Our customers set façade and shopfront glass from small site cranes, and still steady heavy panes by hand. We want to sell them a battery-powered vacuum glass lifter that hangs from the crane hook, holds one pane, and tilts and turns it under power.

1. Rated load 500 kg, panes up to 4 × 2.5 m, insulating units included. The grip must span at least 2.5 m of the pane's length.
2. If any one hose, seal or suction part fails, the rest must still hold twice the rated load in every position.
3. No lasting bend after a proof load of 1.5 times the rating.
4. After a power failure the pane stays held for at least 5 minutes, with an audible warning.
5. Powered tilt through 90 degrees at full load, from upright (within 5 degrees of plumb) to flat.
6. Powered turning, a full turn or more, at 0.5 to 2 turns a minute, with the pane gripped up to 100 mm off its centre.
7. The pane stays where it is when the button is let go, the power fails or a supply line bursts.
8. Remote control. Letting go of the pane must take two deliberate actions.
9. Mass 180 kg at most; the smallest cranes lift 700 kg at their reach.
10. It travels in a van bay of 1.6 m. Anything longer comes off by hand, without tools.
11. Twenty lifts a shift without mains; recharging from 230 V.
12. Outdoor use in rain and dust.
13. It hangs from a 2 t swivel hook with a 35 mm seat, 18 mm thick.
14. EN 13155 applies.
15. 60 a year, at a build cost under €9,000.

We are a lifting-gear maker with machining, welding, cutting, folding, sawing and coating in house. Outside suppliers do castings, forgings, mouldings, extrusions, gears, heat treatment, plating, grinding, hydraulics and electronics.

The designer's answer:

**Holding the pane when half the suction is gone**

The pane weighs 4,905 N. Flat, it hangs on the vacuum; upright, it hangs on friction alone, and that is the harder case. A failed hose empties everything joined to it, so I need two separate circuits, each able to carry the pane.

Four large pads would be the simplest layout. That leaves two in a circuit, and a pane held at two points can tip about the line between them. I take eight pads of 310 mm, four to a circuit. The lip seals at about 308 mm, so a pad presses with 0.0745 m² × 60 kPa = 4.47 kN and a circuit with 17.9 kN.

The pads stand at ±1,245 mm on the long axis, at ±460 mm on two crossbars and at ±270 mm in the middle. That gives 2,800 mm over the end pads. The circuits are paired diagonally, and each centre pad lies opposite its circuit's end pad. One circuit's centre is then (1,245 + 460 − 270 − 460)/4 = 244 mm off the axis, which costs some grip when the frame is turned the worst way.

Each pad is nitrile rubber, compression-moulded on a turned aluminium plate. Its lip stands 9.5 mm proud of the ridges that the glass settles on. A stud on a rubber buffer lets the pad rock.

**A long frame that fits a van**

The end pads sit on arms that pull out of sockets. Two clevis pins with spring clips hold each arm, and self-closing couplings free the hoses, all by hand.

A limp insulating unit lying flat hangs an estimated 1.1 kN on each end pad, so 1.65 kN at proof load. The arm bends most at the socket's outer shim, 697 mm from the pad: 1,650 × 697 / 4,170 mm³ = 276 MPa in twin 30 × 25 × 3 tubes. S355 bears that, except at the notches (point 3). Welded aluminium would not, since its strength drops beside the weld, and the shim is welded exactly there. The mass limit leaves room for steel, and stock tube suits the cost aim.

On either side of the arm's socket, each crossbar is two tubes with a 20 mm slot between them, in which the pads slide and are clamped. The rails butt against the inner tube only. Offcuts of the rails' tube, welded into the slot, carry the rail on to the outer one, so both tubes bear the arm's moment.

**Turning and tilting close to the glass**

Every millimetre between pane and hinge costs tilting force. A hinge behind the turning head would lie about 180 mm from the pads' lips and give 883 Nm. I use a slewing bearing with a 310 mm bore and run the hinge shaft through the bore, 122 mm from the lips: 4,905 × 0.122 = 598 Nm. The price is a large window in the tilt plate for the mast's lugs.

At about 61 degrees of tilt the pane passes under the hinge and its pull reverses. Wear in an electric screw's nut would show there as a lurch. I choose a hydraulic cylinder with a double counterbalance valve, which locks the oil both ways, and put a hose-burst valve in each port. The cylinder's lever arm is 77 mm upright, so it pushes 598/0.077 = 7.8 kN. On a 30 mm bore (707 mm²) that is 110 bar. The 160 bar relief leaves room for a thicker unit and the frame's own weight. A stroke of 224 mm gives the 90 degrees.

For turning, a self-locking worm gear motor of 82 Nm at 8 rpm drives a 20-tooth pinion on a 168-tooth ring, module 3. The frame gets 82 × 8.4 = 689 Nm, enough for a pane 689/4,905 = 0.14 m off centre before losses. A two-passage rotary union on the axis lets it turn without end.

**A mast that is also tank and housing**

The circuits need a reserve when the pumps stop. Separate tanks would add mass and fill the housing, so the mast's two posts are the tanks: 100 × 30 × 3 tube, capped, 94 × 24 × 425 mm inside, or 0.96 litre each. Full vacuum bends the wide wall to about 0.1 × 94²/(2 × 3²) = 49 MPa.

Box-tube beams join the posts. A front panel, a folded cover and a clear hatch close the bay, with sponge gaskets, downward cowls on the breathers and a drain hole.

The lifting point stands 153 mm behind the pads' lips. Directly over the pane would be better under load, but the pane itself and the upper arm are in the way when the frame is upright, and the empty lifter would hang askew. The lean exceeds the brief's limit (point 5).

**Making it at sixty a year**

Castings or dedicated tooling would not pay back at this number, except a simple mould for the pads. Frame and mast are sawn tube and laser- or plasma-cut plate, MIG-welded in jigs and powder-coated. That asks for stock sections, square cuts and play for the coat. Joints that must run true are machined after welding: the tilt plate's bearing seat and motor pilot in one set-up, and the hinge bores reamed in line. The gear ring is cut from plate, hobbed and induction-hardened. The cylinder is turned and honed, with a ground, chromed rod.

I buy the bearing, rotary union, gear motor, power unit, pumps, latching valves, switches, radio, two 12 V 12 Ah lead batteries, a 9 V block battery for the alarm, charger, fittings and an M16 swivel lifting point. Its link is 21 mm wide inside, for the 18 mm hook.

**Order of assembly**

Tanks are capped and leak-tested before the mast is welded. Bushes go in, the front panel goes on with its pumps, valves and power unit, and the head is pinned to the mast. Gear motor and pinion follow, then gear ring and bearing, then the cylinder. The frame is bolted on complete except for its two centre pads, because these cover four of its bolts. Batteries, cover and hatch close the job; then come filling, leak test and proof load.

**Check against the brief**

1. Span: 2.8 m of at least 2.5, met. The 500 kg depend on points 2, 3 and 14. The arms' 0.5 mm of play lets an end pad move about 3 mm either way; the lips take that up.
2. Twice the load on one circuit: flat, met for a stiff pane held at its centre, at about 2.7 times, but missed with it 100 mm off to the side, at about 1.7. A limp unit's overhang loads a circuit's inner pads harder; how much has to be worked out from the pane's stiffness before the pads get their places. Upright, to be tested. I estimate twice the load if rubber on clean glass gives a friction of 0.66, but only 1.5 times at 0.5, and 1.5 × 1,245/1,345 = 1.39 times with the pane 100 mm off along its length. At 0.5 the pads must seal at 308 × √(2/1.39) = 369 mm or more, which also lifts 1.7 to 2.4, and those on the crossbars move out to clear. The test must include wet glass, and the lowest friction it finds sets the pads' final size, since 369 mm has nothing to spare.
3. Proof load: narrowly missed by estimate. Notch roots in the arms' joints yield and leave an end pad 0.1 to 0.2 mm low. Their tubes need thicker walls, sized on the notch stress. The near hinge lug's weld toe reaches about 320 of 345 MPa, too close for an estimate, so the lug needs thicker plate.
4. Five minutes: to be tested. A tank loses 5 kPa for about 48 ml of leaked air. Warning: it sounds even if the lifter's own batteries or their fuse fail. On that supply alone the sounder would fall silent with them, so a 9 V block on the control board feeds sounder, alarm switches and the board's alarm circuit. The sounder's 1 W takes 1/9 = 0.11 A, or 0.009 Ah in five minutes, of about 0.3 Ah. The board keeps the alarm armed from grip to release, and leaves the ready lamp dark if the block is flat. Whether the sounder is loud enough at 9 V is to be tested on site.
5. Tilt: 90 degrees against the mast, met. Plumb, missed: with 500 kg the lifter leans about 11 degrees when upright, and about 3 the other way when flat. A thick unit, or a pane gripped 100 mm below its centre, adds to the 11, so I aim at 4 degrees: the lifting point must stand tan 11°/tan 4° = 2.8 times as high above the loaded centre of gravity, on an extension that comes off by hand. It stands about 0.65 m above it now, so this costs 1.8 × 0.65 = 1.2 m of headroom.
6. Turning: 8 × 20/168 = 0.95 turns a minute, endless; at 100 mm off centre 29% of the torque is left for losses; met.
7. Staying put: met for button and power, by worm, counterbalance valve and latching vacuum valves that a power loss does not move. A burst oil hose: missed. A burst valve passes any leak under 3 l/min, and 3 l/min through 707 mm² is 71 mm of stroke a second; near 61 degrees the pull may also be too weak to shut it. The counterbalance valve must move from the power unit onto the cylinder, and a burst is then to be tested near 61 degrees.
8. Radio, and two buttons or two keys for release: met.
9. Mass 147 kg as drawn: met. Larger pads, thicker tubes, lug and washers, extension and valve have 33 kg to share, to be checked once they are drawn.
10. Van: 1.45 m from lower pads to aerial with the arms off; met.
11. Twenty lifts: two tilts and two quarter turns of about 15 s each take 20 × 30 s × (250 + 150) W / 24 V = 2.8 Ah of 12. Not shown yet: the pumps draw another 60/24 = 2.5 A while they run, so their running time and the standing loads have to be measured. Recharging: met, the 230 V charger's 2 A refill 12 Ah in 6 hours or somewhat more.
12. Rain and dust: to be tested.
13. Hook: the link's 21 mm take its 18 mm, and the 13 mm wire lies in the 35 mm seat; met.
14. EN 13155: missed as drawn. It allows no lasting bend at twice the load, where the arms reach 276 × 2/1.5 = 368 of 355 MPa and the lug's weld toe 427 of 345. Both must be thickened for that. Point 2's miss counts here too, and the rest is to be tested.
15. Cost: not costed; the parts list has yet to be priced against the €9,000. Stock sections, tanks in the mast and bought drives serve it.

Other trade-offs are mine too. The outside vacuum hoses bend at about their least radius of 25 mm. A filter change means six hatch screws. The two side sockets do not take the arms.

The slot washers sit near yield under the pad bolts. That stays open: they must be thicker than 4.76 mm, sized for the bolts' 30 Nm and twice the rated load together.

I have yet to draw these washers and the changes of points 2, 3, 5, 7 and 14 into the model that follows. All of them hold up its release.

design.py (build123d, millimetres) builds the pieces and their assembly, and ends with product, the parts list, where each made piece names the folder of its shop programs. Its other words: bodies: what moves as one, the first standing still; joins: how the copies of a body hold; joints: a tree, each at 0 in the pose drawn; holds_by: the pair that keeps a setting, or hand, or load; stops: copies that meet at the end of a range; loops: pins that close a linkage; couples: gears, screws, belts and cables; cables: drawn only; order: each copy with the way it comes from, and how far; show: about six seconds of the product at work; stands: false if it is held, hung or bolted down; mounted: what a wall, door or bench holds; slack: loose by nature, but captive; carries: the load of its use; yearly: how many are made in a year; spec: the ratings, loads, sizes and flows of such a product. Part 1 of 3:

FILE: design.py
"""Crane-hung vacuum glass lifter, 500 kg: eight pads in two circuits, hydraulic tilt, electric rotation.
x runs from the pads' lips to the back; heights are counted from the axis of rotation."""
from math import acos, asin, atan2, cos, degrees, hypot, pi, radians, sin, sqrt, tan

from build123d import *

T1, T2, T3, T5, T6, T12, T19 = 1.52, 1.9, 3.04, 4.76, 6.35, 12.7, 19.05  # stock sheet and plate
BEND_R = 2
G8, G8_PITCH, G8_LONG = 9.73, 0.907, 5  # G1/8 vacuum ports
G4, G4_PITCH, G4_LONG = 13.16, 1.337, 8  # G1/4 oil ports
FINE = 1.5  # pitch of the fine threads
LOCK_M5, LOCK_M8, LOCK_M12 = (5.3, 10, 1), (8.7, 13.5, 2.5), (13, 19.5, 2)  # lock washers under screws with a short grip: bore, across, thick

# Pads
PAD_D, PAD_FACE, PAD_RIDGES, RIDGE_HIGH = 310, 12, (112, 121, 130), 2.5
END_Z, BAR_Z, CROSS_Z, PAD_Y = 1245, 460, 270, 253  # neighbouring lips have room to spread
HUB_Z = END_Z + PAD_D / 2  # the axis of rotation above the floor
PLATE_D, PLATE_Z, PAD_BACK, PORT_R = 250, 17, 26, 88
HUB_D, HUB_TOP, SOCKET_FLOOR, RETAINER_M, HUB_THREAD = 56, 42, 22, 36, 13
BUFFER_T, BUFFER_GAP, STUD_HEAD_D, STUD_HEAD, STUD_D = 4, 3.4, 30, 6, 20  # the pad rocks on a squeezed buffer
RETAINER_LONG, RETAINER_D, RETAINER_FLANGE = HUB_TOP - SOCKET_FLOOR - BUFFER_GAP - STUD_HEAD, 50, 5

# Pad frame; tubes are (deep, wide, wall)
FRONT, DEPTH = 57, 30
MID, BACK = FRONT + DEPTH / 2, FRONT + DEPTH
STUD_Z = SOCKET_FLOOR + BUFFER_GAP
STUD_LONG = FRONT - T5 - STUD_Z
RAIL, BAR, SIDE_SOCKET, SOCKET = (DEPTH, 50, 4), (DEPTH, 25, 3), (DEPTH, 60, 3), (40, 80, 4)
RAIL_Y, SLOT, BAR_END, SIDE_LONG = 175, 20, 380, 75
TWIN, TWIN_W = (SLOT + BAR[1]) / 2, SLOT + 2 * BAR[1]
RAIL_IN, RAIL_OUT, RAIL_END = RAIL_Y - RAIL[1] / 2, RAIL_Y + RAIL[1] / 2, BAR_Z - TWIN_W / 2
BAR_LONG = BAR_END - T5 - SOCKET[1] / 2
SLEEVE_D, SLEEVE_WALL, SLEEVE_LONG = 16, 2.5, DEPTH - RAIL[2]
GUIDE_D, GUIDE_LONG = SLOT - 0.5, DEPTH - 1  # centres a pad's bolt in its slot, and is short enough to let it clamp
SOCKET_LONG, ARM_LONG, ARM_X, ARM_PIN_Z = 135, 850, MID + T5, 465
ARM_Z, SPACER, SPACER_LONG = RAIL_END + 5, (12, SLOT), 50
SHIM, SOCKET_X = (60, 20), ARM_X + T1 / 2  # two shims leave an arm 0.5 of play in its socket
SHIM_Z = (ARM_Z + SHIM[1] / 2, RAIL_END + SOCKET_LONG - SHIM[1] / 2 - 2)
ARM_PIN_D, ARM_PIN_LONG, ARM_PIN_HOLE, CLIP_Z, CLIP_WIRE = 9.95, 50, 10.5, 45, 2.5  # clevis pin DIN 1434 and spring cotter
BOLT_R, PLATE_BOLT_Y, BOLT_PLATE_W = 231, 65, 57
RAIL_BOLT_Z, PLATE_BOLT_Z = sqrt(BOLT_R**2 - RAIL_Y**2), sqrt(BOLT_R**2 - PLATE_BOLT_Y**2)
BOLT_PLATE_Z = CROSS_Z - RAIL[1] / 2 - BOLT_PLATE_W / 2
MIDDLE_BAR, HOSE_CLIP_Y, HOSE_CLIP_Z, UNION_SCREW_R = (10, 35), 110, 10, 10
MANIFOLD, PASSAGE_D, PASSAGE_Y, PORT_DEEP = (25, 18), 8.8, 8.4, 11.5  # wide enough to tap the ports
MANIFOLD_Z, MANIFOLD_END, PORTS = 45, 421, [110 + 59 * i for i in range(6)]
MANIFOLD_SCREW_X, MANIFOLD_SCREWS = 8, (75, 376)

# Rotation
MODULE, RING_TEETH, PINION_TEETH, BACKLASH, RING_BORE = 3, 168, 20, 0.2, 380
ROOT = [(-1, 1), (-0.93, 0.4), (-0.6, 0.06), (0, 0), (0.6, 0.06), (0.93, 0.4), (1, 1)]  # the rounded floor of a tooth gap: across, up
CENTRES, MOTOR_ANGLE = MODULE * (RING_TEETH + PINION_TEETH) / 2, 15
PINION_X, PINION_FACE, PINION_LONG, PINION_HUB, MOTOR_SHAFT = BACK + 5.5, 15, 39, 46, 25
KEY_W, KEY_TOP, KEYWAY, SET_SCREW_Z, MOTOR_BOLTS, MOTOR_PILOT = 8, 15.5, 15.8, 28, 56, 50  # key DIN 6885 8 x 7
KEYWAY_W = 8.07  # the middle of 8 D10; the set screw bears on the key
MOTOR_SPOT = Rot(Z=-MOTOR_ANGLE) * Pos(0, -CENTRES)
GUARD_W, GUARD_HIGH, GUARD_IN, GUARD_FOOT, GUARD_FEET = 80, 45.5, 25, 20, 104  # hood over the pinion's nip
GUARD_TAB, GUARD_TAB_HIGH = 60, 25  # its walls run on behind the gear ring
GUARD_SCREWS = [(s * GUARD_FEET / 2, 0) for s in (-1, 1)]
BEARING_BORE, RACE_D, BEARING_D, BEARING_T, HEAD_X = 310, 384, 444, 25, 135
SEAT, SEAT_D, SEAT_PLAY, RING_SEAT, RING_PLAY = 1.5, 437, 0.1, 3, 0.3  # tilt plate and gear ring are faced this deep, and centre the bearing
BEARING_X, SEAT_X, RING_SCREW_R = BACK + T19 - RING_SEAT, HEAD_X + SEAT, 208
BEARING_BOLTS = [(s * 175 * cos(radians(a)), 175 * sin(radians(a))) for s in (1, -1) for a in (-38, -22, 22, 38)]
HEAD_D, HEAD_BACK, WINDOW_D, WINDOW_LOW, WINDOW_TOP = 424, HEAD_X + T12, 304, -65, 113
HOSE_HOLE, HOSE_HOLE_D, CABLE_HOLE, CABLE_HOLE_D, UNION_D = (27, 134), 26, (-41, -136), 16, 50
UNION_GAP, UNION_PIN_R, UNION_PIN_D, UNION_HOLE = 3, 14, 6, 11  # the union floats; a pin in a wide hole keeps its body from turning

# Tilt
HINGE_X, HINGE_Z, BOSS_R, LUG_Y, LUG_BACK, TILT = 122, 68, 32, 80, 54, 90
PIN_BORE, PIN_D, PIN_TAP, BUSH_SEAT, BUSH_D, BUSH_LONG, BUSH_FLANGE_D, BUSH_FLANGE = 20, 19.88, 20, 24, 24.06, 19, 32, 2  # the press closes the bush by 0.06
HEAD_LUG_Y = LUG_Y + T19 + BUSH_FLANGE + 0.45
SHAFT_LONG = 2 * (HEAD_LUG_Y + T12)
LEVER, LEVER_LONG, LEVER_Z = (35, 50), 120, -99
SPIGOT_D, SPIGOT_LONG, COLLAR_D, COLLAR, SHOULDER_D, SHOULDER = 16, 12, 28, 13, 24, 18
BALL_D, BALL_W, EYE_BEARING_D, EYE_BEARING_W, EYE_SEAT, EYE_LIP = 29, 16, 35, 12, 34.97, 32  # spherical plain bearing ISO 12240-1 GE 20 ES
TOP_PIN, ROD_PIN = (299, 531), (HEAD_BACK + LEVER[0] / 2, LEVER_Z)
OPEN = hypot(TOP_PIN[0] - ROD_PIN[0], TOP_PIN[1] - ROD_PIN[1])
STROKE = OPEN - hypot(TOP_PIN[0] - (HINGE_X + HINGE_Z - ROD_PIN[1]), TOP_PIN[1] - (HINGE_Z + ROD_PIN[0] - HINGE_X))

# Cylinder; lengths along it count from the top pin
BORE, BARREL_D, BARREL_Z, BARREL_LONG, OIL_PORTS = 30, 38, 40, 322, (56, 324)
ROD_D, ROD_M, ROD_THREAD, EYE_W, BASE_EYE_D, ROD_EYE_D, STUB_D, STUB_PIN, STUB_IN = 16, 12, 15, 22, 48, 54, 16, 6, 3
BOSS_D, BOSS_LONG, BOSS_SKIRT, OIL_WAY, NECK_D, NECK_LONG, NIPPLE_ANGLE = 22, 22, 3.5, 4, 26, 26, -65
BURST_Z, BURST_THREAD, BURST_LONG, BURST_WAY = BOSS_LONG - G4_LONG - 0.5, 8, 16, 10  # a hose-burst valve sits in each port, under the banjo
BURST_SEAT, BURST_RELIEF = BURST_Z - BURST_THREAD, (13.5, 3)  # it is tightened to 8 Nm on a shoulder, at the foot of the thread's relief
GLAND_IN, GLAND_HEAD, GLAND_M, GLAND_THREAD, PISTON_LONG, PISTON_NOSE = 30, 6, 33, 10, 46, 14
RELIEF = [(d, OIL_PORTS[1] - BARREL_Z + z) for d, z in ((BORE, 9), (BORE + 2, 5), (BORE + 2, -5), (BORE, -9))]  # the piston's seal clears the port on its way in
# Seal grooves, (diameter, from, wide)
GLAND_GROOVE, PISTON_GROOVE = (25.1, 4, 4), (22.5, 14, 3.2)  # for O-ring 25 x 3, and to ISO 7425-1
ROD_GROOVE, WIPER_GROOVE, WIPER_MOUTH = (22, 12, 4.5), (24, 30.5, 4), 22  # for a 16 x 22 x 4 U-cup and a 16 x 24 snap-in wiper
GLAND_Z = BARREL_Z + BARREL_LONG - GLAND_IN
PISTON_Z, NECK_Z = GLAND_Z - PISTON_LONG, OPEN - ROD_EYE_D / 2 + STUB_IN - NECK_LONG
ROD_LONG = NECK_Z - GLAND_Z

# Mast: a portal of box tube whose sealed posts are the two vacuum tanks
MAST_X, MAST_DEEP, MAST_Y, MAST_LOW, MAST_TOP = 183, 100, 186, 137, 678
BEAM, POST = (MAST_DEEP, 50, 5), (MAST_DEEP, 30, 3)
MAST_MID, MAST_BACK, BEAM_LONG = MAST_X + MAST_DEEP / 2, MAST_X + MAST_DEEP, 2 * (MAST_Y - T5)
BOTTOM_Z, TOP_Z, BAY_LOW, BAY_Y = MAST_LOW + BEAM[1] / 2, MAST_TOP - BEAM[1] / 2, MAST_LOW + BEAM[1], MAST_Y - POST[1]
POST_Z, POST_LONG = (MAST_LOW + MAST_TOP) / 2, MAST_TOP - MAST_LOW - 2 * BEAM[1]
CYLINDER_Y = -(MAST_Y + SHOULDER + BALL_W / 2)
JIB, JIB_LONG, LIFT_X, GUSSET = (50, 20), 55, 153, (42, 12)
GUSSET_FOOT, JIB_NOTCH = 25, 12  # the gussets end flat, so that the panel laps the top beam under them
CAP_HOLE, GLAND_Y, GLAND_HIGH, PLUG_X, PLUG_OUT, HOLDER_Z = (22, -12), 166, 663, 252, 20, 595
RADIO_Y, RADIO_EARS, LOOM_HOLES, CABLE_WAY, EARTH = 45, 126, (-120, 120), 25, (30, -85)
PANEL_X, PANEL_Y, PANEL_LOW, PANEL_TOP = MAST_X - T5, 165, 166, 653
PANEL_SCREWS = [(y, z) for y in (-140, -60, 60, 140) for z in (174, 645)]
SILL, BAY_DRAIN = (20, 6), 6  # the batteries stand on two sills; the panel laps the front one above the lugs
BREATHERS, BREATHER_M, BREATHER_WAY = [(50, 302), (0, 612)], 25, 18  # a low and a high one let out the pumps' air and the batteries' gas
FOAM, FOAM_SQUEEZED = 3, 2  # the gaskets
COVER_Y, COVER_Z, COVER_DEEP, COVER_LIP, COVER_RELIEF, COVER_GAP, COVER_MID = 163, 94, 25, 26, 2, 0.5, 541.5
COVER_FOOT, COVER_SCREWS, COVER_ROWS = MAST_BACK + FOAM_SQUEEZED, (-130, 0, 130), (2 * COVER_MID - TOP_Z, TOP_Z)
COVER_X, COVER_BAR, COVER_BAR_Z = COVER_FOOT + COVER_DEEP, 50, 425  # a bar between the posts carries cover and hatch
HATCH_Y, HATCH_T, HATCH_EDGE, HATCH_ROWS = 166, 8, 10, (BOTTOM_Z, 410)

# What the mast carries inside and on its cover, (y, z)
TANK_PORTS, PORT_PAD = (445, 485, 525), (20, 104)  # check valve, outlet, vacuum switch
TANK_CAP_IN, DRAIN_Z, TANK_ELBOW_TURN = 3, 202, 145
BATTERY, PACKING, CLAMP_W, CLAMP_SCREW, CLAMP_SLOT = (98, 151, 95), (60, 30, 7), 70, 18, (9.5, 5.5)
BATTERY_LOW = BAY_LOW + SILL[1]
BATTERY_TOP = BATTERY_LOW + BATTERY[2]
PUMPS, VALVES, FILTERS = ([(-y, z), (y, z)] for y, z in ((100, 335), (78, 482), (61, 368)))
FILTER_TURN = 12  # its outlet looks toward the valve, and passes under the cover bar
CHARGER, CONTACTOR, BOARD_AT, MOTOR_LEAD, POWER_Z, POWER_PORTS, POWER_BOLTS = (-100, 594), (-56, 531), (100, 578), (-50, 304), 450, 36, 56
PUMP_FEET, VALVE_FEET, CHARGER_FEET, CONTACTOR_FEET, CLAMP_FEET, FOOT_T = 70, 50, 90, 50, 40, 3
CROSS_W, CROSS_HIGH, CROSS_PORT = 22, 28, 16
BOARD, BOARD_HOLES, STANDOFF = (104, 92, 1.6), (94, 62), 10
GAUGES, COVER_EARTH = [(-110, 595), (110, 595)], (75, 480)
# 22 mm devices, IEC 60947-5-1; the deep ones stand beside the power unit
DEVICE_SPOTS = [(-75, 535), (75, 535), (-130, 480), (130, 480), (-75, 480), (-130, 535), (130, 535),  # main switch, stop, release twice, grip, two fuses
                (-45, 595), (45, 595), (0, 595)]  # red lamp, green lamp, battery meter
DEVICE_HOLE, DEVICE_NOTCH, DEVICE_DEEP = 22.5, (3.2, 13), 55
UNIT_SCREWS = [(y + s * feet / 2, z) for spots, feet in ((PUMPS, PUMP_FEET), (VALVES, VALVE_FEET), ([CHARGER], CHARGER_FEET))
               for y, z in spots for s in (-1, 1)]
UNIT_SCREWS += [(CONTACTOR[0], CONTACTOR[1] + s * CONTACTOR_FEET / 2) for s in (-1, 1)]  # it stands upright, clear of the valve's hose
CLAMP_SCREWS = [(s * CLAMP_FEET / 2, BATTERY_TOP + CLAMP_SCREW) for s in (-1, 1)]
BOARD_POSTS = [(BOARD_AT[0] + i * BOARD_HOLES[0] / 2, BOARD_AT[1] + j * BOARD_HOLES[1] / 2) for i in (-1, 1) for j in (-1, 1)]

# Rigging
HOOK_YAW, HOOK_Z, HOOK_SEAT, LINK_WIRE = -65, 798, 17.5, 13

X, Y, Z = Vector(1, 0, 0), Vector(0, 1, 0), Vector(0, 0, 1)
UP, DOWN = (Align.CENTER, Align.CENTER, Align.MIN), (Align.CENTER, Align.CENTER, Align.MAX)
CUT = Mode.SUBTRACT


def tube(section, length):
    """Box tube along z, centred."""
    deep, wide, wall = section
    with BuildPart() as p:
        with BuildSketch():
            RectangleRounded(deep, wide, 1.5 * wall)
            RectangleRounded(deep - 2 * wall, wide - 2 * wall, 0.5 * wall, mode=CUT)
        extrude(amount=length / 2, both=True)
    return p.part


def turned(*profile):
    """The outline (r, z), revolved about z."""
    with BuildPart() as p:
        with BuildSketch(Plane.XZ):
            with BuildLine():
                Polyline(*profile, close=True)
            make_face()
        revolve(axis=Axis.Z)
    return p.part


def drill(d, depth, way, *points):
    with Locations(*[Plane(point, z_dir=-way) for point in points]):
        Cylinder(d / 2, depth, align=DOWN, mode=CUT)


def peg(d, length, way, *points):
    with Locations(*[Plane(point, z_dir=way) for point in points]):
        Cylinder(d / 2, length, align=UP)


def hexagon(flats, z0, z1):
    with BuildPart() as p:
        with BuildSketch(Plane.XY.offset(z0)):
            RegularPolygon(flats / 2, 6, major_radius=False)
        extrude(amount=z1 - z0)
    return p.part


def folded(*points):
    """The section of folded sheet about its middle line."""
    with BuildSketch() as s:
        with BuildLine():
            FilletPolyline(*points, radius=BEND_R + T2 / 2)
        trace(line_width=T2)
    return s.sketch


def involute(teeth):
    """Spur gear outline, 20 degrees, with a tooth on +x."""
    pitch, step = MODULE * teeth / 2, 360 / teeth
    base, tip, root = pitch * cos(radians(20)), pitch + MODULE, pitch - 1.25 * MODULE
    start = max(base, pitch - MODULE)

    def half(r):
        angle = acos(min(1, base / r))
        return degrees((pi * MODULE - 2 * BACKLASH) / 4 / pitch + tan(radians(20)) - radians(20) - tan(angle) + angle)

    def polar(r, a):
        return Vector(r, 0).rotate(Axis.Z, a)

    radii = [start + (tip - start) * k for k in (0, 0.2, 0.45, 0.7, 1)]
    with BuildLine() as tooth:
        Spline(*[polar(r, -half(r)) for r in radii])
        Line(polar(tip, -half(tip)), polar(tip, half(tip)))
        Spline(*[polar(r, half(r)) for r in reversed(radii)])
        Spline(*[polar(root + up * (start - root), step / 2 + side * (step / 2 - half(start))) for side, up in ROOT])
    return Face(Wire([edge.rotate(Axis.Z, k * step) for k in range(teeth) for edge in tooth.edges()]))


# ---- Pads: built along z, with the lip at z = 0

def make_pad_rubber():
    rim, plate = PAD_D / 2, PLATE_D / 2
    ridges = [point for r in PAD_RIDGES for point in ((r - 2, PAD_FACE), (r - 0.5, PAD_FACE - RIDGE_HIGH), (r + 0.5, PAD_FACE - RIDGE_HIGH), (r + 2, PAD_FACE))]
    with BuildPart() as p:
        add(turned((0, PAD_FACE), *ridges, (plate + 9, PAD_FACE), (rim - 1, 0), (rim, 0), (rim, 1.5), (plate + 10, PLATE_Z + 2),
                   (plate + 6, PAD_BACK), (plate, PAD_BACK), (plate, PLATE_Z), (0, PLATE_Z)))
        with BuildSketch(Plane.XY.offset(PAD_FACE + 1.5)):
            SlotOverall(2 * PAD_RIDGES[-1] + 7, 3)  # leads the air to the port; it notches the ridges, so the lip alone seals
        extrude(amount=-1.5 - RIDGE_HIGH, mode=CUT)
        drill(11, PLATE_Z, Z, (PORT_R, 0, 0))
    return p.part


def make_pad_plate():
    with BuildPart() as p:
        add(turned((0, PLATE_Z), (PLATE_D / 2, PLATE_Z), (PLATE_D / 2, PAD_BACK), (HUB_D / 2 + 4, PAD_BACK), (HUB_D / 2, PAD_BACK + 4),
                   (HUB_D / 2, HUB_TOP), (0, HUB_TOP)))
        drill(RETAINER_M - FINE, HUB_TOP - SOCKET_FLOOR, -Z, (0, 0, HUB_TOP))
        drill(RETAINER_M, HUB_THREAD, -Z, (0, 0, HUB_TOP))
        drill(G8, PAD_BACK - PLATE_Z, -Z, (PORT_R, 0, PAD_BACK))
    return p.part


def make_buffer():
    with BuildPart() as p:
        Cylinder(RETAINER_M / 2 - 1, BUFFER_T, align=UP)
        Hole(7)
    return p.part


def make_pad_stud():
    with BuildPart() as p:
        add(turned((0, 0), (STUD_HEAD_D / 2, 0), (STUD_HEAD_D / 2, STUD_HEAD), (STUD_D / 2, STUD_HEAD), (STUD_D / 2, STUD_LONG), (0, STUD_LONG)))
        Hole(12 / 2)
    return p.part


def make_retainer():
    r = RETAINER_M / 2
    with BuildPart() as p:
        add(turned((0, -RETAINER_LONG), (r - 1, -RETAINER_LONG), (r, 1 - RETAINER_LONG), (r, -3), (r - 1.2, -3), (r - 1.2, 0),
                   (RETAINER_D / 2, 0), (RETAINER_D / 2, RETAINER_FLANGE), (0, RETAINER_FLANGE)))
        Hole(STUD_D / 2 + 0.5)
        drill(4, RETAINER_FLANGE, -Z, *[(s * 21, 0, RETAINER_FLANGE) for s in (-1, 1)])  # for a pin spanner
    return p.part


def make_slot_washer():
    with BuildPart() as p:
        Cylinder(28, T5, align=UP)
        Hole(13 / 2)
    return p.part


def make_slot_guide():
    return make_ring(12.5, GUIDE_D, GUIDE_LONG)


# ---- Pad frame and arms

def make_rail():
    with BuildPart() as p:
        add(tube(RAIL, 2 * RAIL_END))
        drill(11, RAIL[2], X, *[(-DEPTH / 2, 0, s * RAIL_BOLT_Z) for s in (-1, 1)])
        drill(SLEEVE_D + 0.5, RAIL[2], -X, *[(DEPTH / 2, 0, s * RAIL_BOLT_Z) for s in (-1, 1)])
        drill(4, RAIL[2], Y, *[(s * MANIFOLD_SCREW_X, -RAIL[1] / 2, s * z) for s in (-1, 1) for z in MANIFOLD_SCREWS])
    return p.part


def make_rail_sleeve():  # carries the bolt's squeeze
    with BuildPart() as p:
        Cylinder(SLEEVE_D / 2, SLEEVE_LONG)
        Hole(SLEEVE_D / 2 - SLEEVE_WALL)
    return p.part


def make_cross_tube():
    with BuildPart() as p:
        add(tube(RAIL, 2 * RAIL_IN))
        drill(13, RAIL[2], X, (-DEPTH / 2, 0, 0))
        drill(22, RAIL[2], -X, (DEPTH / 2, 0, 0))  # lets the screw's head in
    return p.part


def make_bolt_plate():
    with BuildPart() as p:
        Box(2 * RAIL_IN, BOLT_PLATE_W, T6, align=UP)
        with Locations((0, PLATE_BOLT_Z - BOLT_PLATE_Z)), GridLocations(2 * PLATE_BOLT_Y, 0, 2, 1):
            Hole(11 / 2)
    return p.part

def make_middle_bar():
    face = -MIDDLE_BAR[0] / 2
    with BuildPart() as p:
        Box(*MIDDLE_BAR, 2 * RAIL_IN)
        drill(4, MIDDLE_BAR[0], X, *[(face, i * HOSE_CLIP_Z, j * HOSE_CLIP_Y) for i in (-1, 1) for j in (-1, 1)])
        with Locations(Plane((face, 0, 0), x_dir=Z, z_dir=-X)), PolarLocations(UNION_SCREW_R, 3):
            Hole(5.5 / 2)
    return p.part


def make_side_socket():
    with BuildPart() as p:
        add(tube(SIDE_SOCKET, SIDE_LONG))
        drill(10, DEPTH, X, (-DEPTH / 2, 0, SIDE_LONG / 2 - 20))
    return p.part


def make_bar_tube():
    return tube(BAR, BAR_LONG)


def make_slot_spacer():  # carries the rail on through the slot, so that both of a crossbar's tubes bear the arm
    return tube(RAIL, SLOT)


def make_end_cap():
    with BuildPart() as p:
        with BuildSketch():
            RectangleRounded(DEPTH, TWIN_W, 1.5 * BAR[2])
        extrude(amount=T5)
    return p.part

def make_arm_socket():
    with BuildPart() as p:
        add(tube(SOCKET, SOCKET_LONG))
        drill(ARM_PIN_HOLE, SOCKET[0], X, *[(-SOCKET[0] / 2, s * TWIN, ARM_PIN_Z - RAIL_END - SOCKET_LONG / 2) for s in (-1, 1)])
    return p.part


def make_arm_tube():
    with BuildPart() as p:
        add(tube(BAR, ARM_LONG))
        drill(ARM_PIN_HOLE, DEPTH, X, (-DEPTH / 2, 0, ARM_PIN_Z - ARM_Z - ARM_LONG / 2))
    return p.part


def make_arm_spacer():  # joins the arm's tubes inside the socket
    return Box(*SPACER, SPACER_LONG)


def make_arm_shim():  # welded from the slot's side, so that no bead stands in the socket
    return Box(*SHIM, T1, align=UP)


def make_manifold():
    """z counts from the middle of the rail, y from its outer face."""
    with BuildPart() as p:
        with BuildSketch(Plane.XY.offset(MANIFOLD_Z)):
            RectangleRounded(*MANIFOLD, 1, align=(Align.CENTER, Align.MAX))
            with Locations((0, -PASSAGE_Y)):
                Circle(PASSAGE_D / 2, mode=CUT)
        extrude(amount=MANIFOLD_END - MANIFOLD_Z)
        drill(PASSAGE_D, PORT_DEEP + 1.5, Y, *[(0, -MANIFOLD[1], z) for z in PORTS])
        with Locations(*[Plane((0, PORT_DEEP + 1.5 - MANIFOLD[1], z), z_dir=Y) for z in PORTS]):
            Cone(PASSAGE_D / 2, 0, 0.3 * PASSAGE_D, align=UP, mode=CUT)
        drill(G8, PORT_DEEP, Y, *[(0, -MANIFOLD[1], z) for z in PORTS])
        drill(G8, G8_LONG + 2, Z, (0, -PASSAGE_Y, MANIFOLD_Z))
        drill(G8, G8_LONG + 2, -Z, (0, -PASSAGE_Y, MANIFOLD_END))
        drill(4.5, MANIFOLD[1], Y, *[(MANIFOLD_SCREW_X, -MANIFOLD[1], z) for z in MANIFOLD_SCREWS])
    return p.part


# ---- Rotation and tilt head

def make_gear_ring():
    with BuildPart() as p:
        with BuildSketch():
            add(involute(RING_TEETH))
            Circle(RING_BORE / 2, mode=CUT)
            with GridLocations(2 * RAIL_Y, 2 * RAIL_BOLT_Z, 2, 2):
                Circle(10 / 2, mode=CUT)
            with GridLocations(2 * PLATE_BOLT_Y, 2 * PLATE_BOLT_Z, 2, 2):
                Circle(10 / 2, mode=CUT)
            with PolarLocations(RING_SCREW_R, 8, 22.5):
                Circle(8 / 2, mode=CUT)
        extrude(amount=T19)
        drill(BEARING_D + RING_PLAY, RING_SEAT, -Z, (0, 0, T19))
    return p.part


def make_pinion():
    with BuildPart() as p:
        with BuildSketch():
            add(involute(PINION_TEETH))
        extrude(amount=PINION_FACE)
        Cylinder(PINION_HUB / 2, PINION_LONG, align=UP)
        Hole(MOTOR_SHAFT / 2)
        Box(KEYWAY, KEYWAY_W, PINION_LONG, align=(Align.MIN, Align.CENTER, Align.MIN), mode=CUT)
        drill(6, PINION_HUB / 2, -X, (PINION_HUB / 2, 0, SET_SCREW_Z))
    return p.part


def make_guard():
    """Its outer face is z = 0; y points to the gear ring."""
    face, foot, x, end = -T2 / 2, T2 / 2 - GUARD_HIGH, (GUARD_W - T2) / 2, GUARD_W / 2 - BEND_R - T2 - COVER_RELIEF
    with BuildPart() as p:
        with BuildSketch(Plane.XZ.offset(-GUARD_IN)):
            add(folded((-x - GUARD_FOOT, foot), (-x, foot), (-x, face), (x, face), (x, foot), (x + GUARD_FOOT, foot)))
        extrude(amount=GUARD_IN + end)
        with BuildSketch(Plane.XZ.offset(-GUARD_TAB)):
            add([folded((s * (x + GUARD_FOOT), foot), (s * x, foot), (s * x, GUARD_TAB_HIGH - GUARD_HIGH)) for s in (-1, 1)])
        extrude(amount=GUARD_TAB - GUARD_IN)
        with BuildSketch(Plane.YZ):
            add(folded((0, face), (-x, face), (-x, COVER_GAP - GUARD_HIGH)))
        extrude(amount=end, both=True)
        with Locations(*GUARD_SCREWS):
            Hole(6 / 2)
    return p.part


def make_tilt_plate():
    with BuildSketch() as window:
        Circle(WINDOW_D / 2)
        with Locations((0, WINDOW_LOW)):
            Rectangle(WINDOW_D, WINDOW_TOP - WINDOW_LOW, align=UP[1:], mode=Mode.INTERSECT)
        Rectangle(SHAFT_LONG + 12, WINDOW_TOP, align=UP[1:])
        Circle(UNION_D / 2, mode=CUT)  # a tongue is the rotary union's torque arm
        Polygon((-15, 0), (15, 0), (55, WINDOW_TOP), (20, WINDOW_TOP), align=None, mode=CUT)
    with BuildPart() as p:
        with BuildSketch():
            Circle(HEAD_D / 2)
            with Locations(MOTOR_SPOT * Pos(0, 30)):
                RectangleRounded(GUARD_W + 2 * GUARD_FOOT, MOTOR_BOLTS + 90, 12)
            add(window.sketch, mode=CUT)
            with Locations(MOTOR_SPOT):
                Circle(MOTOR_PILOT / 2, mode=CUT)
                with GridLocations(MOTOR_BOLTS, MOTOR_BOLTS, 2, 2):
                    Circle(9 / 2, mode=CUT)
                with Locations(*GUARD_SCREWS):
                    Circle(5 / 2, mode=CUT)
            with Locations(*BEARING_BOLTS):
                Circle(10 / 2, mode=CUT)
            with Locations((UNION_PIN_R, 0)):
                Circle(UNION_HOLE / 2, mode=CUT)
            with Locations((RING_SCREW_R + 8, 0)):
                SlotOverall(32, 16, mode=CUT)  # a key reaches each ring screw here as the frame is turned
            with Locations(HOSE_HOLE):
                Circle(HOSE_HOLE_D / 2, mode=CUT)
            with Locations(CABLE_HOLE):
                Circle(CABLE_HOLE_D / 2, mode=CUT)
        extrude(amount=T12)
        add(make_ring(BEARING_BORE - SEAT_PLAY, SEAT_D, SEAT), mode=CUT)
    return p.part


def make_head_lug():
    """About the hinge; it hooks under the window's edge and up the plate's back."""
    front, back, edge = SEAT_X - HINGE_X + 0.5, HEAD_BACK - HINGE_X, WINDOW_TOP - HINGE_Z
    with BuildPart() as p:
        with BuildSketch():
            Circle(BOSS_R)
            Polygon((0, -BOSS_R), (22, -BOSS_R), (LUG_BACK, 0), (LUG_BACK, edge), (back + 8, 100), (back, 100), (back, edge), (front, edge), (front, BOSS_R), (0, BOSS_R), align=None)
            Circle(PIN_BORE / 2, mode=CUT)
        extrude(amount=T12)
    return p.part


def make_lever():
    with BuildPart() as p:
        Box(*LEVER, LEVER_LONG)
        drill(SPIGOT_D, SPIGOT_LONG + 2, -Z, (0, 0, LEVER_LONG / 2))
    return p.part


def make_trunnion():
    spigot, journal, end = SPIGOT_D / 2 - 0.05, PIN_BORE / 2 - 0.025, SHOULDER + BALL_W - 0.5
    with BuildPart() as p:
        add(turned((0, -SPIGOT_LONG), (spigot - 1, -SPIGOT_LONG), (spigot, 1 - SPIGOT_LONG), (spigot, 0), (COLLAR_D / 2, 0), (COLLAR_D / 2, COLLAR),
                   (SHOULDER_D / 2, COLLAR + 2), (SHOULDER_D / 2, SHOULDER), (journal, SHOULDER), (journal, end - 1), (journal - 1, end), (0, end)))
        drill(10, PIN_TAP, -Z, (0, 0, end))
    return p.part


def make_hinge_shaft():
    end = SHAFT_LONG / 2
    with BuildPart() as p:
        add(turned((0, -end), (PIN_D / 2 - 1, -end), (PIN_D / 2, 1 - end), (PIN_D / 2, end - 1), (PIN_D / 2 - 1, end), (0, end)))
        drill(10, PIN_TAP, -Z, (0, 0, end))
        drill(10, PIN_TAP, Z, (0, 0, -end))
    return p.part


def make_bush():
    with BuildPart() as p:
        add(turned((PIN_BORE / 2, -BUSH_FLANGE), (BUSH_FLANGE_D / 2, -BUSH_FLANGE), (BUSH_FLANGE_D / 2, 0), (BUSH_D / 2, 0),
                   (BUSH_D / 2, BUSH_LONG - 1), (BUSH_D / 2 - 0.4, BUSH_LONG), (PIN_BORE / 2, BUSH_LONG)))
        drill(3, BUSH_D / 2, -X, (BUSH_D / 2, 0, T19 / 2))  # lets the grease through
    return p.part


# ---- Tilt cylinder: built along z

def make_barrel():
    r, thread = BARREL_D / 2, BARREL_LONG - GLAND_THREAD - 2
    ports = [(r, 0, z - BARREL_Z) for z in OIL_PORTS]
    with BuildPart() as p:
        add(turned((BORE / 2, 0), (r, 0), (r, BARREL_LONG), (GLAND_M / 2, BARREL_LONG), (GLAND_M / 2, thread),
                   (GLAND_M / 2 - FINE / 2, thread), (BORE / 2, thread - 3), *[(d / 2, z) for d, z in RELIEF]))
        drill(BURST_WAY, r, -X, *ports)
    return p.part


def make_cylinder_base():
    """About the top pin; its nose is the piston's stop."""
    rim, pin, stop, r = BASE_EYE_D / 2, STUB_PIN / 2 - 0.05, PISTON_Z - STROKE, BORE / 2 - 0.15
    return turned((0, rim - STUB_IN), (pin, rim - STUB_IN), (pin, rim), (STUB_D / 2, rim), (STUB_D / 2, rim + 2), (BARREL_D / 2, BARREL_Z - 5),
                  (BARREL_D / 2, BARREL_Z), (r, BARREL_Z), (r, BARREL_Z + 6), (9, BARREL_Z + 6), (9, stop), (0, stop))


def eye(d, nipple_angle):
    """Its bearing is pressed in from +z, against a lip."""
    way = X.rotate(Axis.Z, nipple_angle)
    with BuildPart() as p:
        Cylinder(d / 2, EYE_W)
        chamfer(p.edges().filter_by(GeomType.CIRCLE), 1)
        Hole(EYE_LIP / 2)
        drill(EYE_SEAT, (EYE_W + EYE_BEARING_W) / 2, -Z, (0, 0, EYE_W / 2))
        drill(STUB_PIN, STUB_IN, -X, (d / 2, 0, 0))
        drill(6, d / 2, -way, way * d / 2)
    return p.part


def make_base_eye():  # greased from above
    return eye(BASE_EYE_D, 180)


def make_rod_eye():
    return eye(ROD_EYE_D, NIPPLE_ANGLE)


def make_rod_neck():
    rim, pin = NECK_LONG - STUB_IN, STUB_PIN / 2 - 0.05
    with BuildPart() as p:
        add(turned((0, 0), (NECK_D / 2 - 2, 0), (NECK_D / 2, 2), (NECK_D / 2, rim - 5), (STUB_D / 2, rim - 1), (STUB_D / 2, rim), (pin, rim), (pin, NECK_LONG), (0, NECK_LONG)))
        drill(ROD_M, ROD_THREAD + 3, Z, (0, 0, 0))
    return p.part


def make_port_boss():
    """Its saddle lies on the barrel, whose crown is z = 0."""
    with BuildPart() as p:
        with Locations((0, 0, -BOSS_SKIRT)):
            Cylinder(BOSS_D / 2, BOSS_SKIRT + BOSS_LONG, align=UP)
        drill(BARREL_D, 2 * BOSS_D, X, (-BOSS_D, 0, -BARREL_D / 2))
        Hole(BURST_WAY / 2)
        drill(G4, BOSS_LONG - BURST_SEAT, -Z, (0, 0, BOSS_LONG))
        drill(*BURST_RELIEF, Z, (0, 0, BURST_SEAT))
    return p.part


def make_gland():
    r, thread, end = BORE / 2 - 0.04, GLAND_IN - GLAND_THREAD, GLAND_IN + GLAND_HEAD
    with BuildPart() as p:
        add(turned((0, 0), (r - 0.5, 0), (r, 1.5), (r, thread - 1.5), (GLAND_M / 2, thread), (GLAND_M / 2, GLAND_IN - 3), (GLAND_M / 2 - 1.2, GLAND_IN - 3),
                   (GLAND_M / 2 - 1.2, GLAND_IN), (BARREL_D / 2, GLAND_IN), (BARREL_D / 2, end), (0, end)))
        Hole(ROD_D / 2 + 0.05)
        add(seal_groove(*GLAND_GROOVE), mode=CUT)
        for d, z, wide in (ROD_GROOVE, WIPER_GROOVE):
            drill(d, wide, Z, (0, 0, z))
        drill(WIPER_MOUTH, 2, -Z, (0, 0, end))
        drill(3, 4, -Z, *[(s * 15.5, 0, end) for s in (-1, 1)])  # for a pin spanner
    return p.part


def seal_groove(d, z, wide):
    return Pos(0, 0, z) * make_ring(d, 2 * BORE, wide)


def make_piston():
    r, land = BORE / 2 - 0.05, PISTON_LONG - PISTON_NOSE
    with BuildPart() as p:
        add(turned((0, 0), (r - 0.5, 0), (r, 1), (r, land - 1), (r - 0.5, land), (11, land), (11, PISTON_LONG), (0, PISTON_LONG)))
        add(seal_groove(*PISTON_GROOVE), mode=CUT)
        drill(ROD_M, ROD_THREAD + 3, -Z, (0, 0, PISTON_LONG))
        drill(4, 5, Z, *[(s * 11, 0, 0) for s in (-1, 1)])  # for a pin spanner
    return p.part


def make_rod():
    m = ROD_M / 2
    end = [(0, -ROD_THREAD), (m - 1.2, -ROD_THREAD), (m, 1.2 - ROD_THREAD), (m, -3), (m - 1.2, -3), (m - 1.2, 0), (ROD_D / 2 - 0.6, 0), (ROD_D / 2, 2)]
    return turned(*end, *[(r, ROD_LONG - z) for r, z in reversed(end)])


# ---- Mast and housing; the beams lie with their z toward -y

def beam(z):
    with BuildPart() as p:
        add(tube(BEAM, BEAM_LONG))
        drill(5, BEAM[2], X, *[(-MAST_DEEP / 2, high - z, -y) for y, high in PANEL_SCREWS if abs(high - z) < BEAM[1]])
        drill(5, BEAM[2], -X, *[(MAST_DEEP / 2, 0, y) for y in COVER_SCREWS])
    return p.part


def make_bottom_beam():
    with BuildPart() as p:
        add(beam(BOTTOM_Z))
        drill(BAY_DRAIN, BEAM[1], -Y, (0, BEAM[1] / 2, 0))  # drains the bay between the sills
    return p.part


def make_sill():  # the groove between sill and beam is welded full and dressed flush; the bead is not drawn
    return Box(*SILL, 2 * BAY_Y)


def make_top_beam():
    with BuildPart() as p:
        add(beam(TOP_Z))
        drill(12, BEAM[2], X, *[(-MAST_DEEP / 2, GLAND_HIGH - TOP_Z, s * GLAND_Y) for s in (-1, 1)])
        drill(5, BEAM[2], -Y, *[(0, BEAM[1] / 2, s * RADIO_EARS / 2 - RADIO_Y) for s in (-1, 1)])
        drill(5, BEAM[2], Y, (EARTH[0], -BEAM[1] / 2, -EARTH[1]))  # earth screw
        drill(CABLE_WAY, BEAM[1], -Y, (0, BEAM[1] / 2, -RADIO_Y))  # cable ways
        drill(CABLE_WAY, BEAM[2], Y, *[(0, -BEAM[1] / 2, y) for y in LOOM_HOLES])
    return p.part


def make_post():
    with BuildPart() as p:
        add(tube(POST, POST_LONG))
        drill(12, POST[2], -Y, *[(0, POST[1] / 2, z - POST_Z) for z in TANK_PORTS])
        drill(G8, POST[2], -Y, (0, POST[1] / 2, DRAIN_Z - POST_Z))  # drain
    return p.part


def make_tank_cap():
    with BuildPart() as p:
        with BuildSketch():
            RectangleRounded(POST[0] - 2 * POST[2] - 0.2, POST[1] - 2 * POST[2] - 0.2, POST[2] / 2)
        extrude(amount=T5)
    return p.part


def make_port_pad():
    with BuildPart() as p:
        with BuildSketch():
            RectangleRounded(*PORT_PAD, 5)
            with Locations(*[(0, z - TANK_PORTS[1]) for z in TANK_PORTS]):
                Circle(G8 / 2, mode=CUT)
        extrude(amount=T6)
    return p.part


def make_cover_bar():
    with BuildPart() as p:
        Box(2 * BAY_Y, COVER_BAR, T6, align=UP)
        with Locations(*[(y, z - COVER_BAR_Z) for y in COVER_SCREWS for z in (HATCH_ROWS[1], COVER_ROWS[0])]):
            Hole(5 / 2)
    return p.part


def make_beam_cap():
    with BuildPart() as p:
        with BuildSketch():
            RectangleRounded(*BEAM[:2], 1.5 * BEAM[2])
        extrude(amount=T5)
        with Locations(CAP_HOLE):
            Hole(4 / 2)
    return p.part


def make_mast_lug():
    """About the hinge; it wraps the bottom beam's front corner."""
    beam_x, beam_z, front, back = MAST_X - HINGE_X, MAST_LOW - HINGE_Z, HEAD_BACK - HINGE_X + 7, 100
    with BuildPart() as p:
        with BuildSketch() as s:
            Polygon((0, -BOSS_R), (back, -BOSS_R), (back, beam_z), (beam_x, beam_z), (beam_x, beam_z + 42), (beam_x - 10, beam_z + 42),
                    (front, beam_z), (front, BOSS_R), (0, BOSS_R), align=None)
            fillet(s.vertices().sort_by_distance((back, -BOSS_R))[0], 45)
            fillet(s.vertices().sort_by_distance((front, BOSS_R))[0], 10)
            Circle(BOSS_R)
            Circle(BUSH_SEAT / 2, mode=CUT)
        extrude(amount=T19)
        drill(6, BOSS_R, Y, (0, -BOSS_R, T19 / 2))  # for a grease nipple
    return p.part


def make_ear():
    """About the top pin."""
    front, top = MAST_BACK - TOP_PIN[0], MAST_TOP - TOP_PIN[1]
    with BuildPart() as p:
        with BuildSketch():
            Polygon((front, -30), (8, -30), (28, -12), (36, 30), (36, top - 26), (front + 6, top), (front, top), align=None)
            Circle(SPIGOT_D / 2, mode=CUT)
        extrude(amount=T19)
    return p.part


def make_jib():
    with BuildPart() as p:
        Box(*JIB, JIB_LONG)
        drill(16, JIB[1], -Y, (0, JIB[1] / 2, LIFT_X - MAST_X + JIB_LONG / 2))
    return p.part

def make_gusset():
    with BuildPart() as p:
        with BuildSketch():
            Polygon((0, 0), (-GUSSET[0], 0), (-GUSSET[0], -3), (-GUSSET_FOOT, -GUSSET[1]), (0, -GUSSET[1]), align=None)
        extrude(amount=T6)
    return p.part


def make_plug_holder():
    with BuildPart() as p:
        with BuildSketch():
            Polygon((-28, 0), (-28, -6), (-12, -PLUG_OUT - 10), (12, -PLUG_OUT - 10), (18, -6), (18, 0), align=None)
            with Locations((0, -PLUG_OUT - 10)):
                SlotCenterToCenter(20, 10.5, rotation=90, mode=CUT)
        extrude(amount=T3)
    return p.part

def make_front_panel():  # bedded on sealant, which is not drawn
    """x is the lifter's y, and y its height."""
    with BuildPart() as p:
        with BuildSketch():
            with Locations((0, PANEL_LOW)):
                RectangleRounded(2 * PANEL_Y, PANEL_TOP - PANEL_LOW, 4, align=UP[1:])
                with GridLocations(2 * LUG_Y + T19, 0, 2, 1):
                    RectangleRounded(T19 + 16, 40, 3, mode=CUT)
            with Locations((0, PANEL_TOP)):
                RectangleRounded(JIB[0] + 16, 2 * JIB_NOTCH, 3, mode=CUT)
            with Locations((0, POWER_Z)):
                with GridLocations(0, POWER_PORTS, 1, 2):
                    Circle(12, mode=CUT)
                with GridLocations(POWER_BOLTS, 0, 2, 1):
                    Circle(9 / 2, mode=CUT)
            for d, spots in ((5.5, PANEL_SCREWS), (5, UNIT_SCREWS + CLAMP_SCREWS), (G8, FILTERS), (12, [MOTOR_LEAD]), (4.2, BOARD_POSTS), (BREATHER_M, BREATHERS)):
                with Locations(*spots):
                    Circle(d / 2, mode=CUT)
        extrude(amount=T5)
    return p.part


def cover_holes():
    with BuildSketch() as s:
        for d, spots in ((5.5, [COVER_EARTH]), (10.5, GAUGES), (DEVICE_HOLE, DEVICE_SPOTS)):
            with Locations(*[(y, z - COVER_MID) for y, z in spots]):
                Circle(d / 2)
        with Locations(*[(y, z - COVER_MID) for y, z in DEVICE_SPOTS]):
            Rectangle(*DEVICE_NOTCH, align=UP[1:])
    return s.sketch


def make_cover():
    """Its outer face is z = 0. Top and bottom lap over the sides."""
    face, foot, y, z, bend = -T2 / 2, T2 / 2 - COVER_DEEP, COVER_Y - T2 / 2, COVER_Z - T2 / 2, BEND_R + T2
    with BuildPart() as p:  # the corners are welded shut before coating; the beads are not drawn
        with BuildSketch(Plane.YZ):
            add(folded((-z, -2 * bend), (-z, face), (z, face), (z, -2 * bend)))
        extrude(amount=COVER_Y - bend - COVER_RELIEF, both=True)
        with BuildSketch(Plane.YZ):
            add([folded((s * z, -bend), (s * z, foot), (s * (z + COVER_LIP), foot)) for s in (-1, 1)])
        extrude(amount=COVER_Y, both=True)
        with BuildSketch(Plane.XZ):
            add(folded((-y, -2 * bend), (-y, face), (y, face), (y, -2 * bend)))
        extrude(amount=COVER_Z - bend - COVER_RELIEF, both=True)
        with Locations((-y, 0, -bend), (y, 0, -bend)):
            Box(T2, 2 * (COVER_Z - T2 - COVER_GAP), COVER_DEEP - bend, align=DOWN)
        with Locations(*[(y, z - COVER_MID) for y in COVER_SCREWS for z in COVER_ROWS]):
            Hole(6 / 2)
        extrude(cover_holes(), amount=T2, dir=-Z, mode=CUT)
    return p.part


def make_hatch():
    """Clear, to show filters and oil level; x is the lifter's y, and y its height."""
    with BuildPart() as p:
        with BuildSketch(), Locations((0, sum(HATCH_ROWS) / 2)):
            RectangleRounded(2 * HATCH_Y, HATCH_ROWS[1] - HATCH_ROWS[0] + 2 * HATCH_EDGE, 4)
        extrude(amount=HATCH_T)
        with Locations(*[(y, z) for y in COVER_SCREWS for z in HATCH_ROWS]):
            Hole(6.5 / 2)
    return p.part


def make_cover_gasket():
    """Lies under cover and hatch; x is the lifter's y, and y its height."""
    windows = (BAY_LOW - 1.5 * BEAM[2], COVER_BAR_Z - COVER_BAR / 2), (COVER_BAR_Z + COVER_BAR / 2, COVER_MID + COVER_Z)
    with BuildPart() as p:
        with BuildSketch():
            with Locations((0, POST_Z)):
                RectangleRounded(2 * HATCH_Y, TOP_Z - BOTTOM_Z + 2 * HATCH_EDGE, 4)
            for low, high in windows:
                with Locations((0, low)):
                    RectangleRounded(2 * BAY_Y, high - low, 3, align=UP[1:], mode=CUT)
            with Locations(*[(y, z) for y in COVER_SCREWS for z in HATCH_ROWS + COVER_ROWS]):
                Circle(6 / 2, mode=CUT)
        extrude(amount=FOAM)
    return p.part


def make_radio_gasket():  # seals the cable way under the receiver
    with BuildPart() as p:
        with BuildSketch():
            RectangleRounded(100, 64, 8)
            RectangleRounded(RADIO_EARS + 14, 24, 2)
            Circle(CABLE_WAY / 2, mode=CUT)
            with GridLocations(RADIO_EARS, 0, 2, 1):
                Circle(5.5 / 2, mode=CUT)
        extrude(amount=FOAM)
    return p.part


def make_battery_clamp():
    """Its underside is z = 0."""
    with BuildPart() as p:
        with BuildSketch(Plane.XZ):
            add(folded((T2 / 2, CLAMP_SCREW + 10), (T2 / 2, T2 / 2), (BATTERY[0] + T2 / 2, T2 / 2), (BATTERY[0] + T2 / 2, -20)))
        extrude(amount=CLAMP_W / 2, both=True)
        with BuildSketch(Plane.YZ), Locations(*[(y, CLAMP_SCREW) for y, _ in CLAMP_SCREWS]):
            SlotOverall(*CLAMP_SLOT, rotation=90)  # follows the batteries' height
        extrude(amount=T2, mode=CUT)
    return p.part


def make_packing():  # sponge, squeezed between battery and post
    with BuildPart() as p:
        with BuildSketch():
            RectangleRounded(*PACKING[:2], 5)
        extrude(amount=PACKING[2])
    return p.part


def make_board():
    with BuildPart() as p:
        Box(*BOARD, align=UP)
        with GridLocations(*BOARD_HOLES, 2, 2):
            Hole(3.2 / 2)
    return p.part


# ---- Bought units

def make_bearing_outer():
    with BuildPart() as p:
        add(turned((RACE_D / 2, 0), (BEARING_D / 2, 0), (BEARING_D / 2, BEARING_T), (RACE_D / 2, BEARING_T)))
        with Locations((0, 0, BEARING_T)), PolarLocations(RING_SCREW_R, 8, 22.5):
            CounterBoreHole(9 / 2, 15 / 2, 9)
    return p.part


def make_bearing_inner():
    with BuildPart() as p:
        add(turned((BEARING_BORE / 2, 0), (RACE_D / 2 - 0.05, 0), (RACE_D / 2 - 0.05, BEARING_T), (BEARING_BORE / 2, BEARING_T)))
        with Locations(*BEARING_BOLTS):
            Hole(11 / 2)
    return p.part


def make_gear_motor():
    """Its flange is z = 0; y points to the axis of rotation."""
    with BuildPart() as p:
        with Locations((0, 20)):
            Box(110, 140, 58, align=UP)
        fillet(p.edges().filter_by(Axis.Z), 12)
        with Locations((0, 0, 24), (0, 0, 52)), Locations((0, 5)):
            Box(120, 8, 6, align=UP)
        peg(56, 16, -X, (-45, -22, 29))
        peg(56, 135, X, (45, -22, 29))
        peg(MOTOR_PILOT - 0.05, 3, -Z, (0, 0, 0))
        Hole(MOTOR_SHAFT / 2 + 0.03, 45)
        with GridLocations(MOTOR_BOLTS, MOTOR_BOLTS, 2, 2):
            Hole(8 / 2, 16)
    return p.part


def make_motor_shaft():
    with BuildPart() as p:
        Cylinder(MOTOR_SHAFT / 2 - 0.01, HEAD_BACK - PINION_X + 44.9, align=UP)
        Box(KEY_TOP, KEY_W - 0.02, PINION_LONG, align=(Align.MIN, Align.CENTER, Align.MIN))
    return p.part


def make_union_rotor():
    with BuildPart() as p:
        Box(32, 40, 20, align=UP)
        peg(24, 20, Z, (0, 0, 20))
        with PolarLocations(UNION_SCREW_R, 3, 180):
            Hole(5 / 2, 13)
        for s in (-1, 1):
            drill(G8, G8_LONG + 1, -s * Y, (0, s * 20, 10))
    return p.part


def make_union_body():
    long = HEAD_X - UNION_GAP - BACK - 1
    with BuildPart() as p:
        Cylinder(UNION_D / 2, long, align=DOWN)
        drill(24.1, 19.1, Z, (0, 0, -long))
        peg(UNION_PIN_D, UNION_GAP + T12, Z, (UNION_PIN_R, 0, 0))
        peg(11, 16, Y, (-12, 16, -34), (-12, 16, -21))
    return p.part


def make_elbow():
    with BuildPart() as p:
        add(hexagon(17, 0, 22))
        peg(G8, G8_LONG, -Z, (0, 0, 0))
        peg(14, 26, X, (0, 0, 14))
        drill(6, 22, Z, (0, 0, -G8_LONG))
        drill(6, 26, -X, (26, 0, 14))
    return p.part


def make_tee():
    with BuildPart() as p:
        add(hexagon(13, 0, 14))
        peg(G8, G8_LONG, -Z, (0, 0, 0))
        peg(13, 56, X, (-28, 0, 8))
        drill(6, 13, Z, (0, 0, -G8_LONG))
        drill(6, 56, X, (-28, 0, 8))
    return p.part


def make_coupling():
    return turned((3, -G8_LONG), (G8 / 2, -G8_LONG), (G8 / 2, 0), (8, 0), (8, 16), (7, 16), (7, 44), (9, 44), (9, 56), (6.5, 58), (6.5, 70), (3, 70))


def make_coupling_sleeve():
    return turned((7, 18), (10, 18), (11, 21), (11, 41), (10, 44), (7, 44))


def make_port_plug():
    with BuildPart() as p:
        peg(G8, G8_LONG, -Z, (0, 0, 0))
        peg(16, 3, Z, (0, 0, 0))
        add(hexagon(5, -1, 3), mode=CUT)
    return p.part


def make_hose_clip():
    with BuildPart() as p:
        with BuildSketch(Plane.XZ):
            with Locations((-5, 0)):
                Rectangle(19.5, 1, align=Align.MIN)
            with Locations((14.5, 6.2)):
                Circle(6.2)
                Circle(5, mode=CUT)
        extrude(amount=6, both=True)
        Hole(4.5 / 2)
    return p.part


def make_cable_tie():
    """Round one arm tube and the hose on its side."""
    with BuildPart() as p:
        for grow, mode in ((1.2, Mode.ADD), (0, CUT)):
            with BuildSketch() as s:
                RectangleRounded(BAR[0] + 2 * grow, BAR[1] + 2 * grow, 1.5 * BAR[2] + grow)
                with Locations((-6, -BAR[1] / 2 - 3)):
                    SlotCenterToCenter(4, 10 + 2 * grow, rotation=90)
            extrude(amount=2.5, both=True, mode=mode)
    return p.part


def make_banjo():
    with BuildPart() as p:
        peg(G4, G4_LONG, -Z, (0, 0, 0))
        peg(22, 16, Z, (0, 0, 0))
        add(hexagon(19, 16, 22))
        peg(9, 28, X, (0, 0, 9))
        peg(16, 28, X, (28, 0, 9))
        drill(OIL_WAY, G4_LONG + 11, Z, (0, 0, -G4_LONG))
        drill(OIL_WAY, 56, -X, (56, 0, 9))
    return p.part


def make_burst_valve():
    r = OIL_WAY / 2
    return turned((r, 0), (G4 / 2, 0), (G4 / 2, -BURST_THREAD), (4.7, -BURST_THREAD), (4.7, -BURST_THREAD - 2), (3, -BURST_THREAD - 2), (3, -BURST_LONG), (r, -BURST_LONG))


def make_eye_ball():
    with BuildPart() as p:
        Sphere(BALL_D / 2)
        Cylinder(BALL_D, BALL_W, mode=Mode.INTERSECT)
        Hole(PIN_BORE / 2)
    return p.part


def make_eye_race():
    with BuildPart() as p:
        Cylinder(EYE_BEARING_D / 2, EYE_BEARING_W)
        Sphere(BALL_D / 2 + 0.03, mode=CUT)
    return p.part


def make_piston_seal():
    (d, z, wide), r = PISTON_GROOVE, BORE / 2
    return Pos(0, 0, z + wide / 2) * turned((d / 2 - 0.3, -0.5), (d / 2 + 0.7, -1.3), (r - 0.5, -1.5), (r + 0.3, -0.6),
                                           (r + 0.3, 0.6), (r - 0.5, 1.5), (d / 2 + 0.7, 1.3), (d / 2 - 0.3, 0.5))


def make_rod_seal():  # its lips face the oil
    (d, z, wide), r = ROD_GROOVE, ROD_D / 2
    return Pos(0, 0, z + wide / 2) * turned((r + 0.1, 2), (r - 0.4, -1.5), (r + 0.1, -2), (r + 1.5, -1), (d / 2 - 0.1, -2), (d / 2 + 0.4, -1.5), (d / 2 - 0.1, 2))


def make_wiper():
    (d, z, wide), r = WIPER_GROOVE, ROD_D / 2
    return Pos(0, 0, z) * turned((r + 0.8, 0), (d / 2 + 0.2, 0), (d / 2 + 0.2, wide), (WIPER_MOUTH / 2 - 0.5, wide), (r + 0.4, 7), (r - 0.4, 7), (r + 0.8, 3))


def make_nipple():
    return turned((0, -5), (3, -5), (3, 0), (4, 0), (4, 3), (2, 4), (3.2, 7), (2, 9), (0, 9))
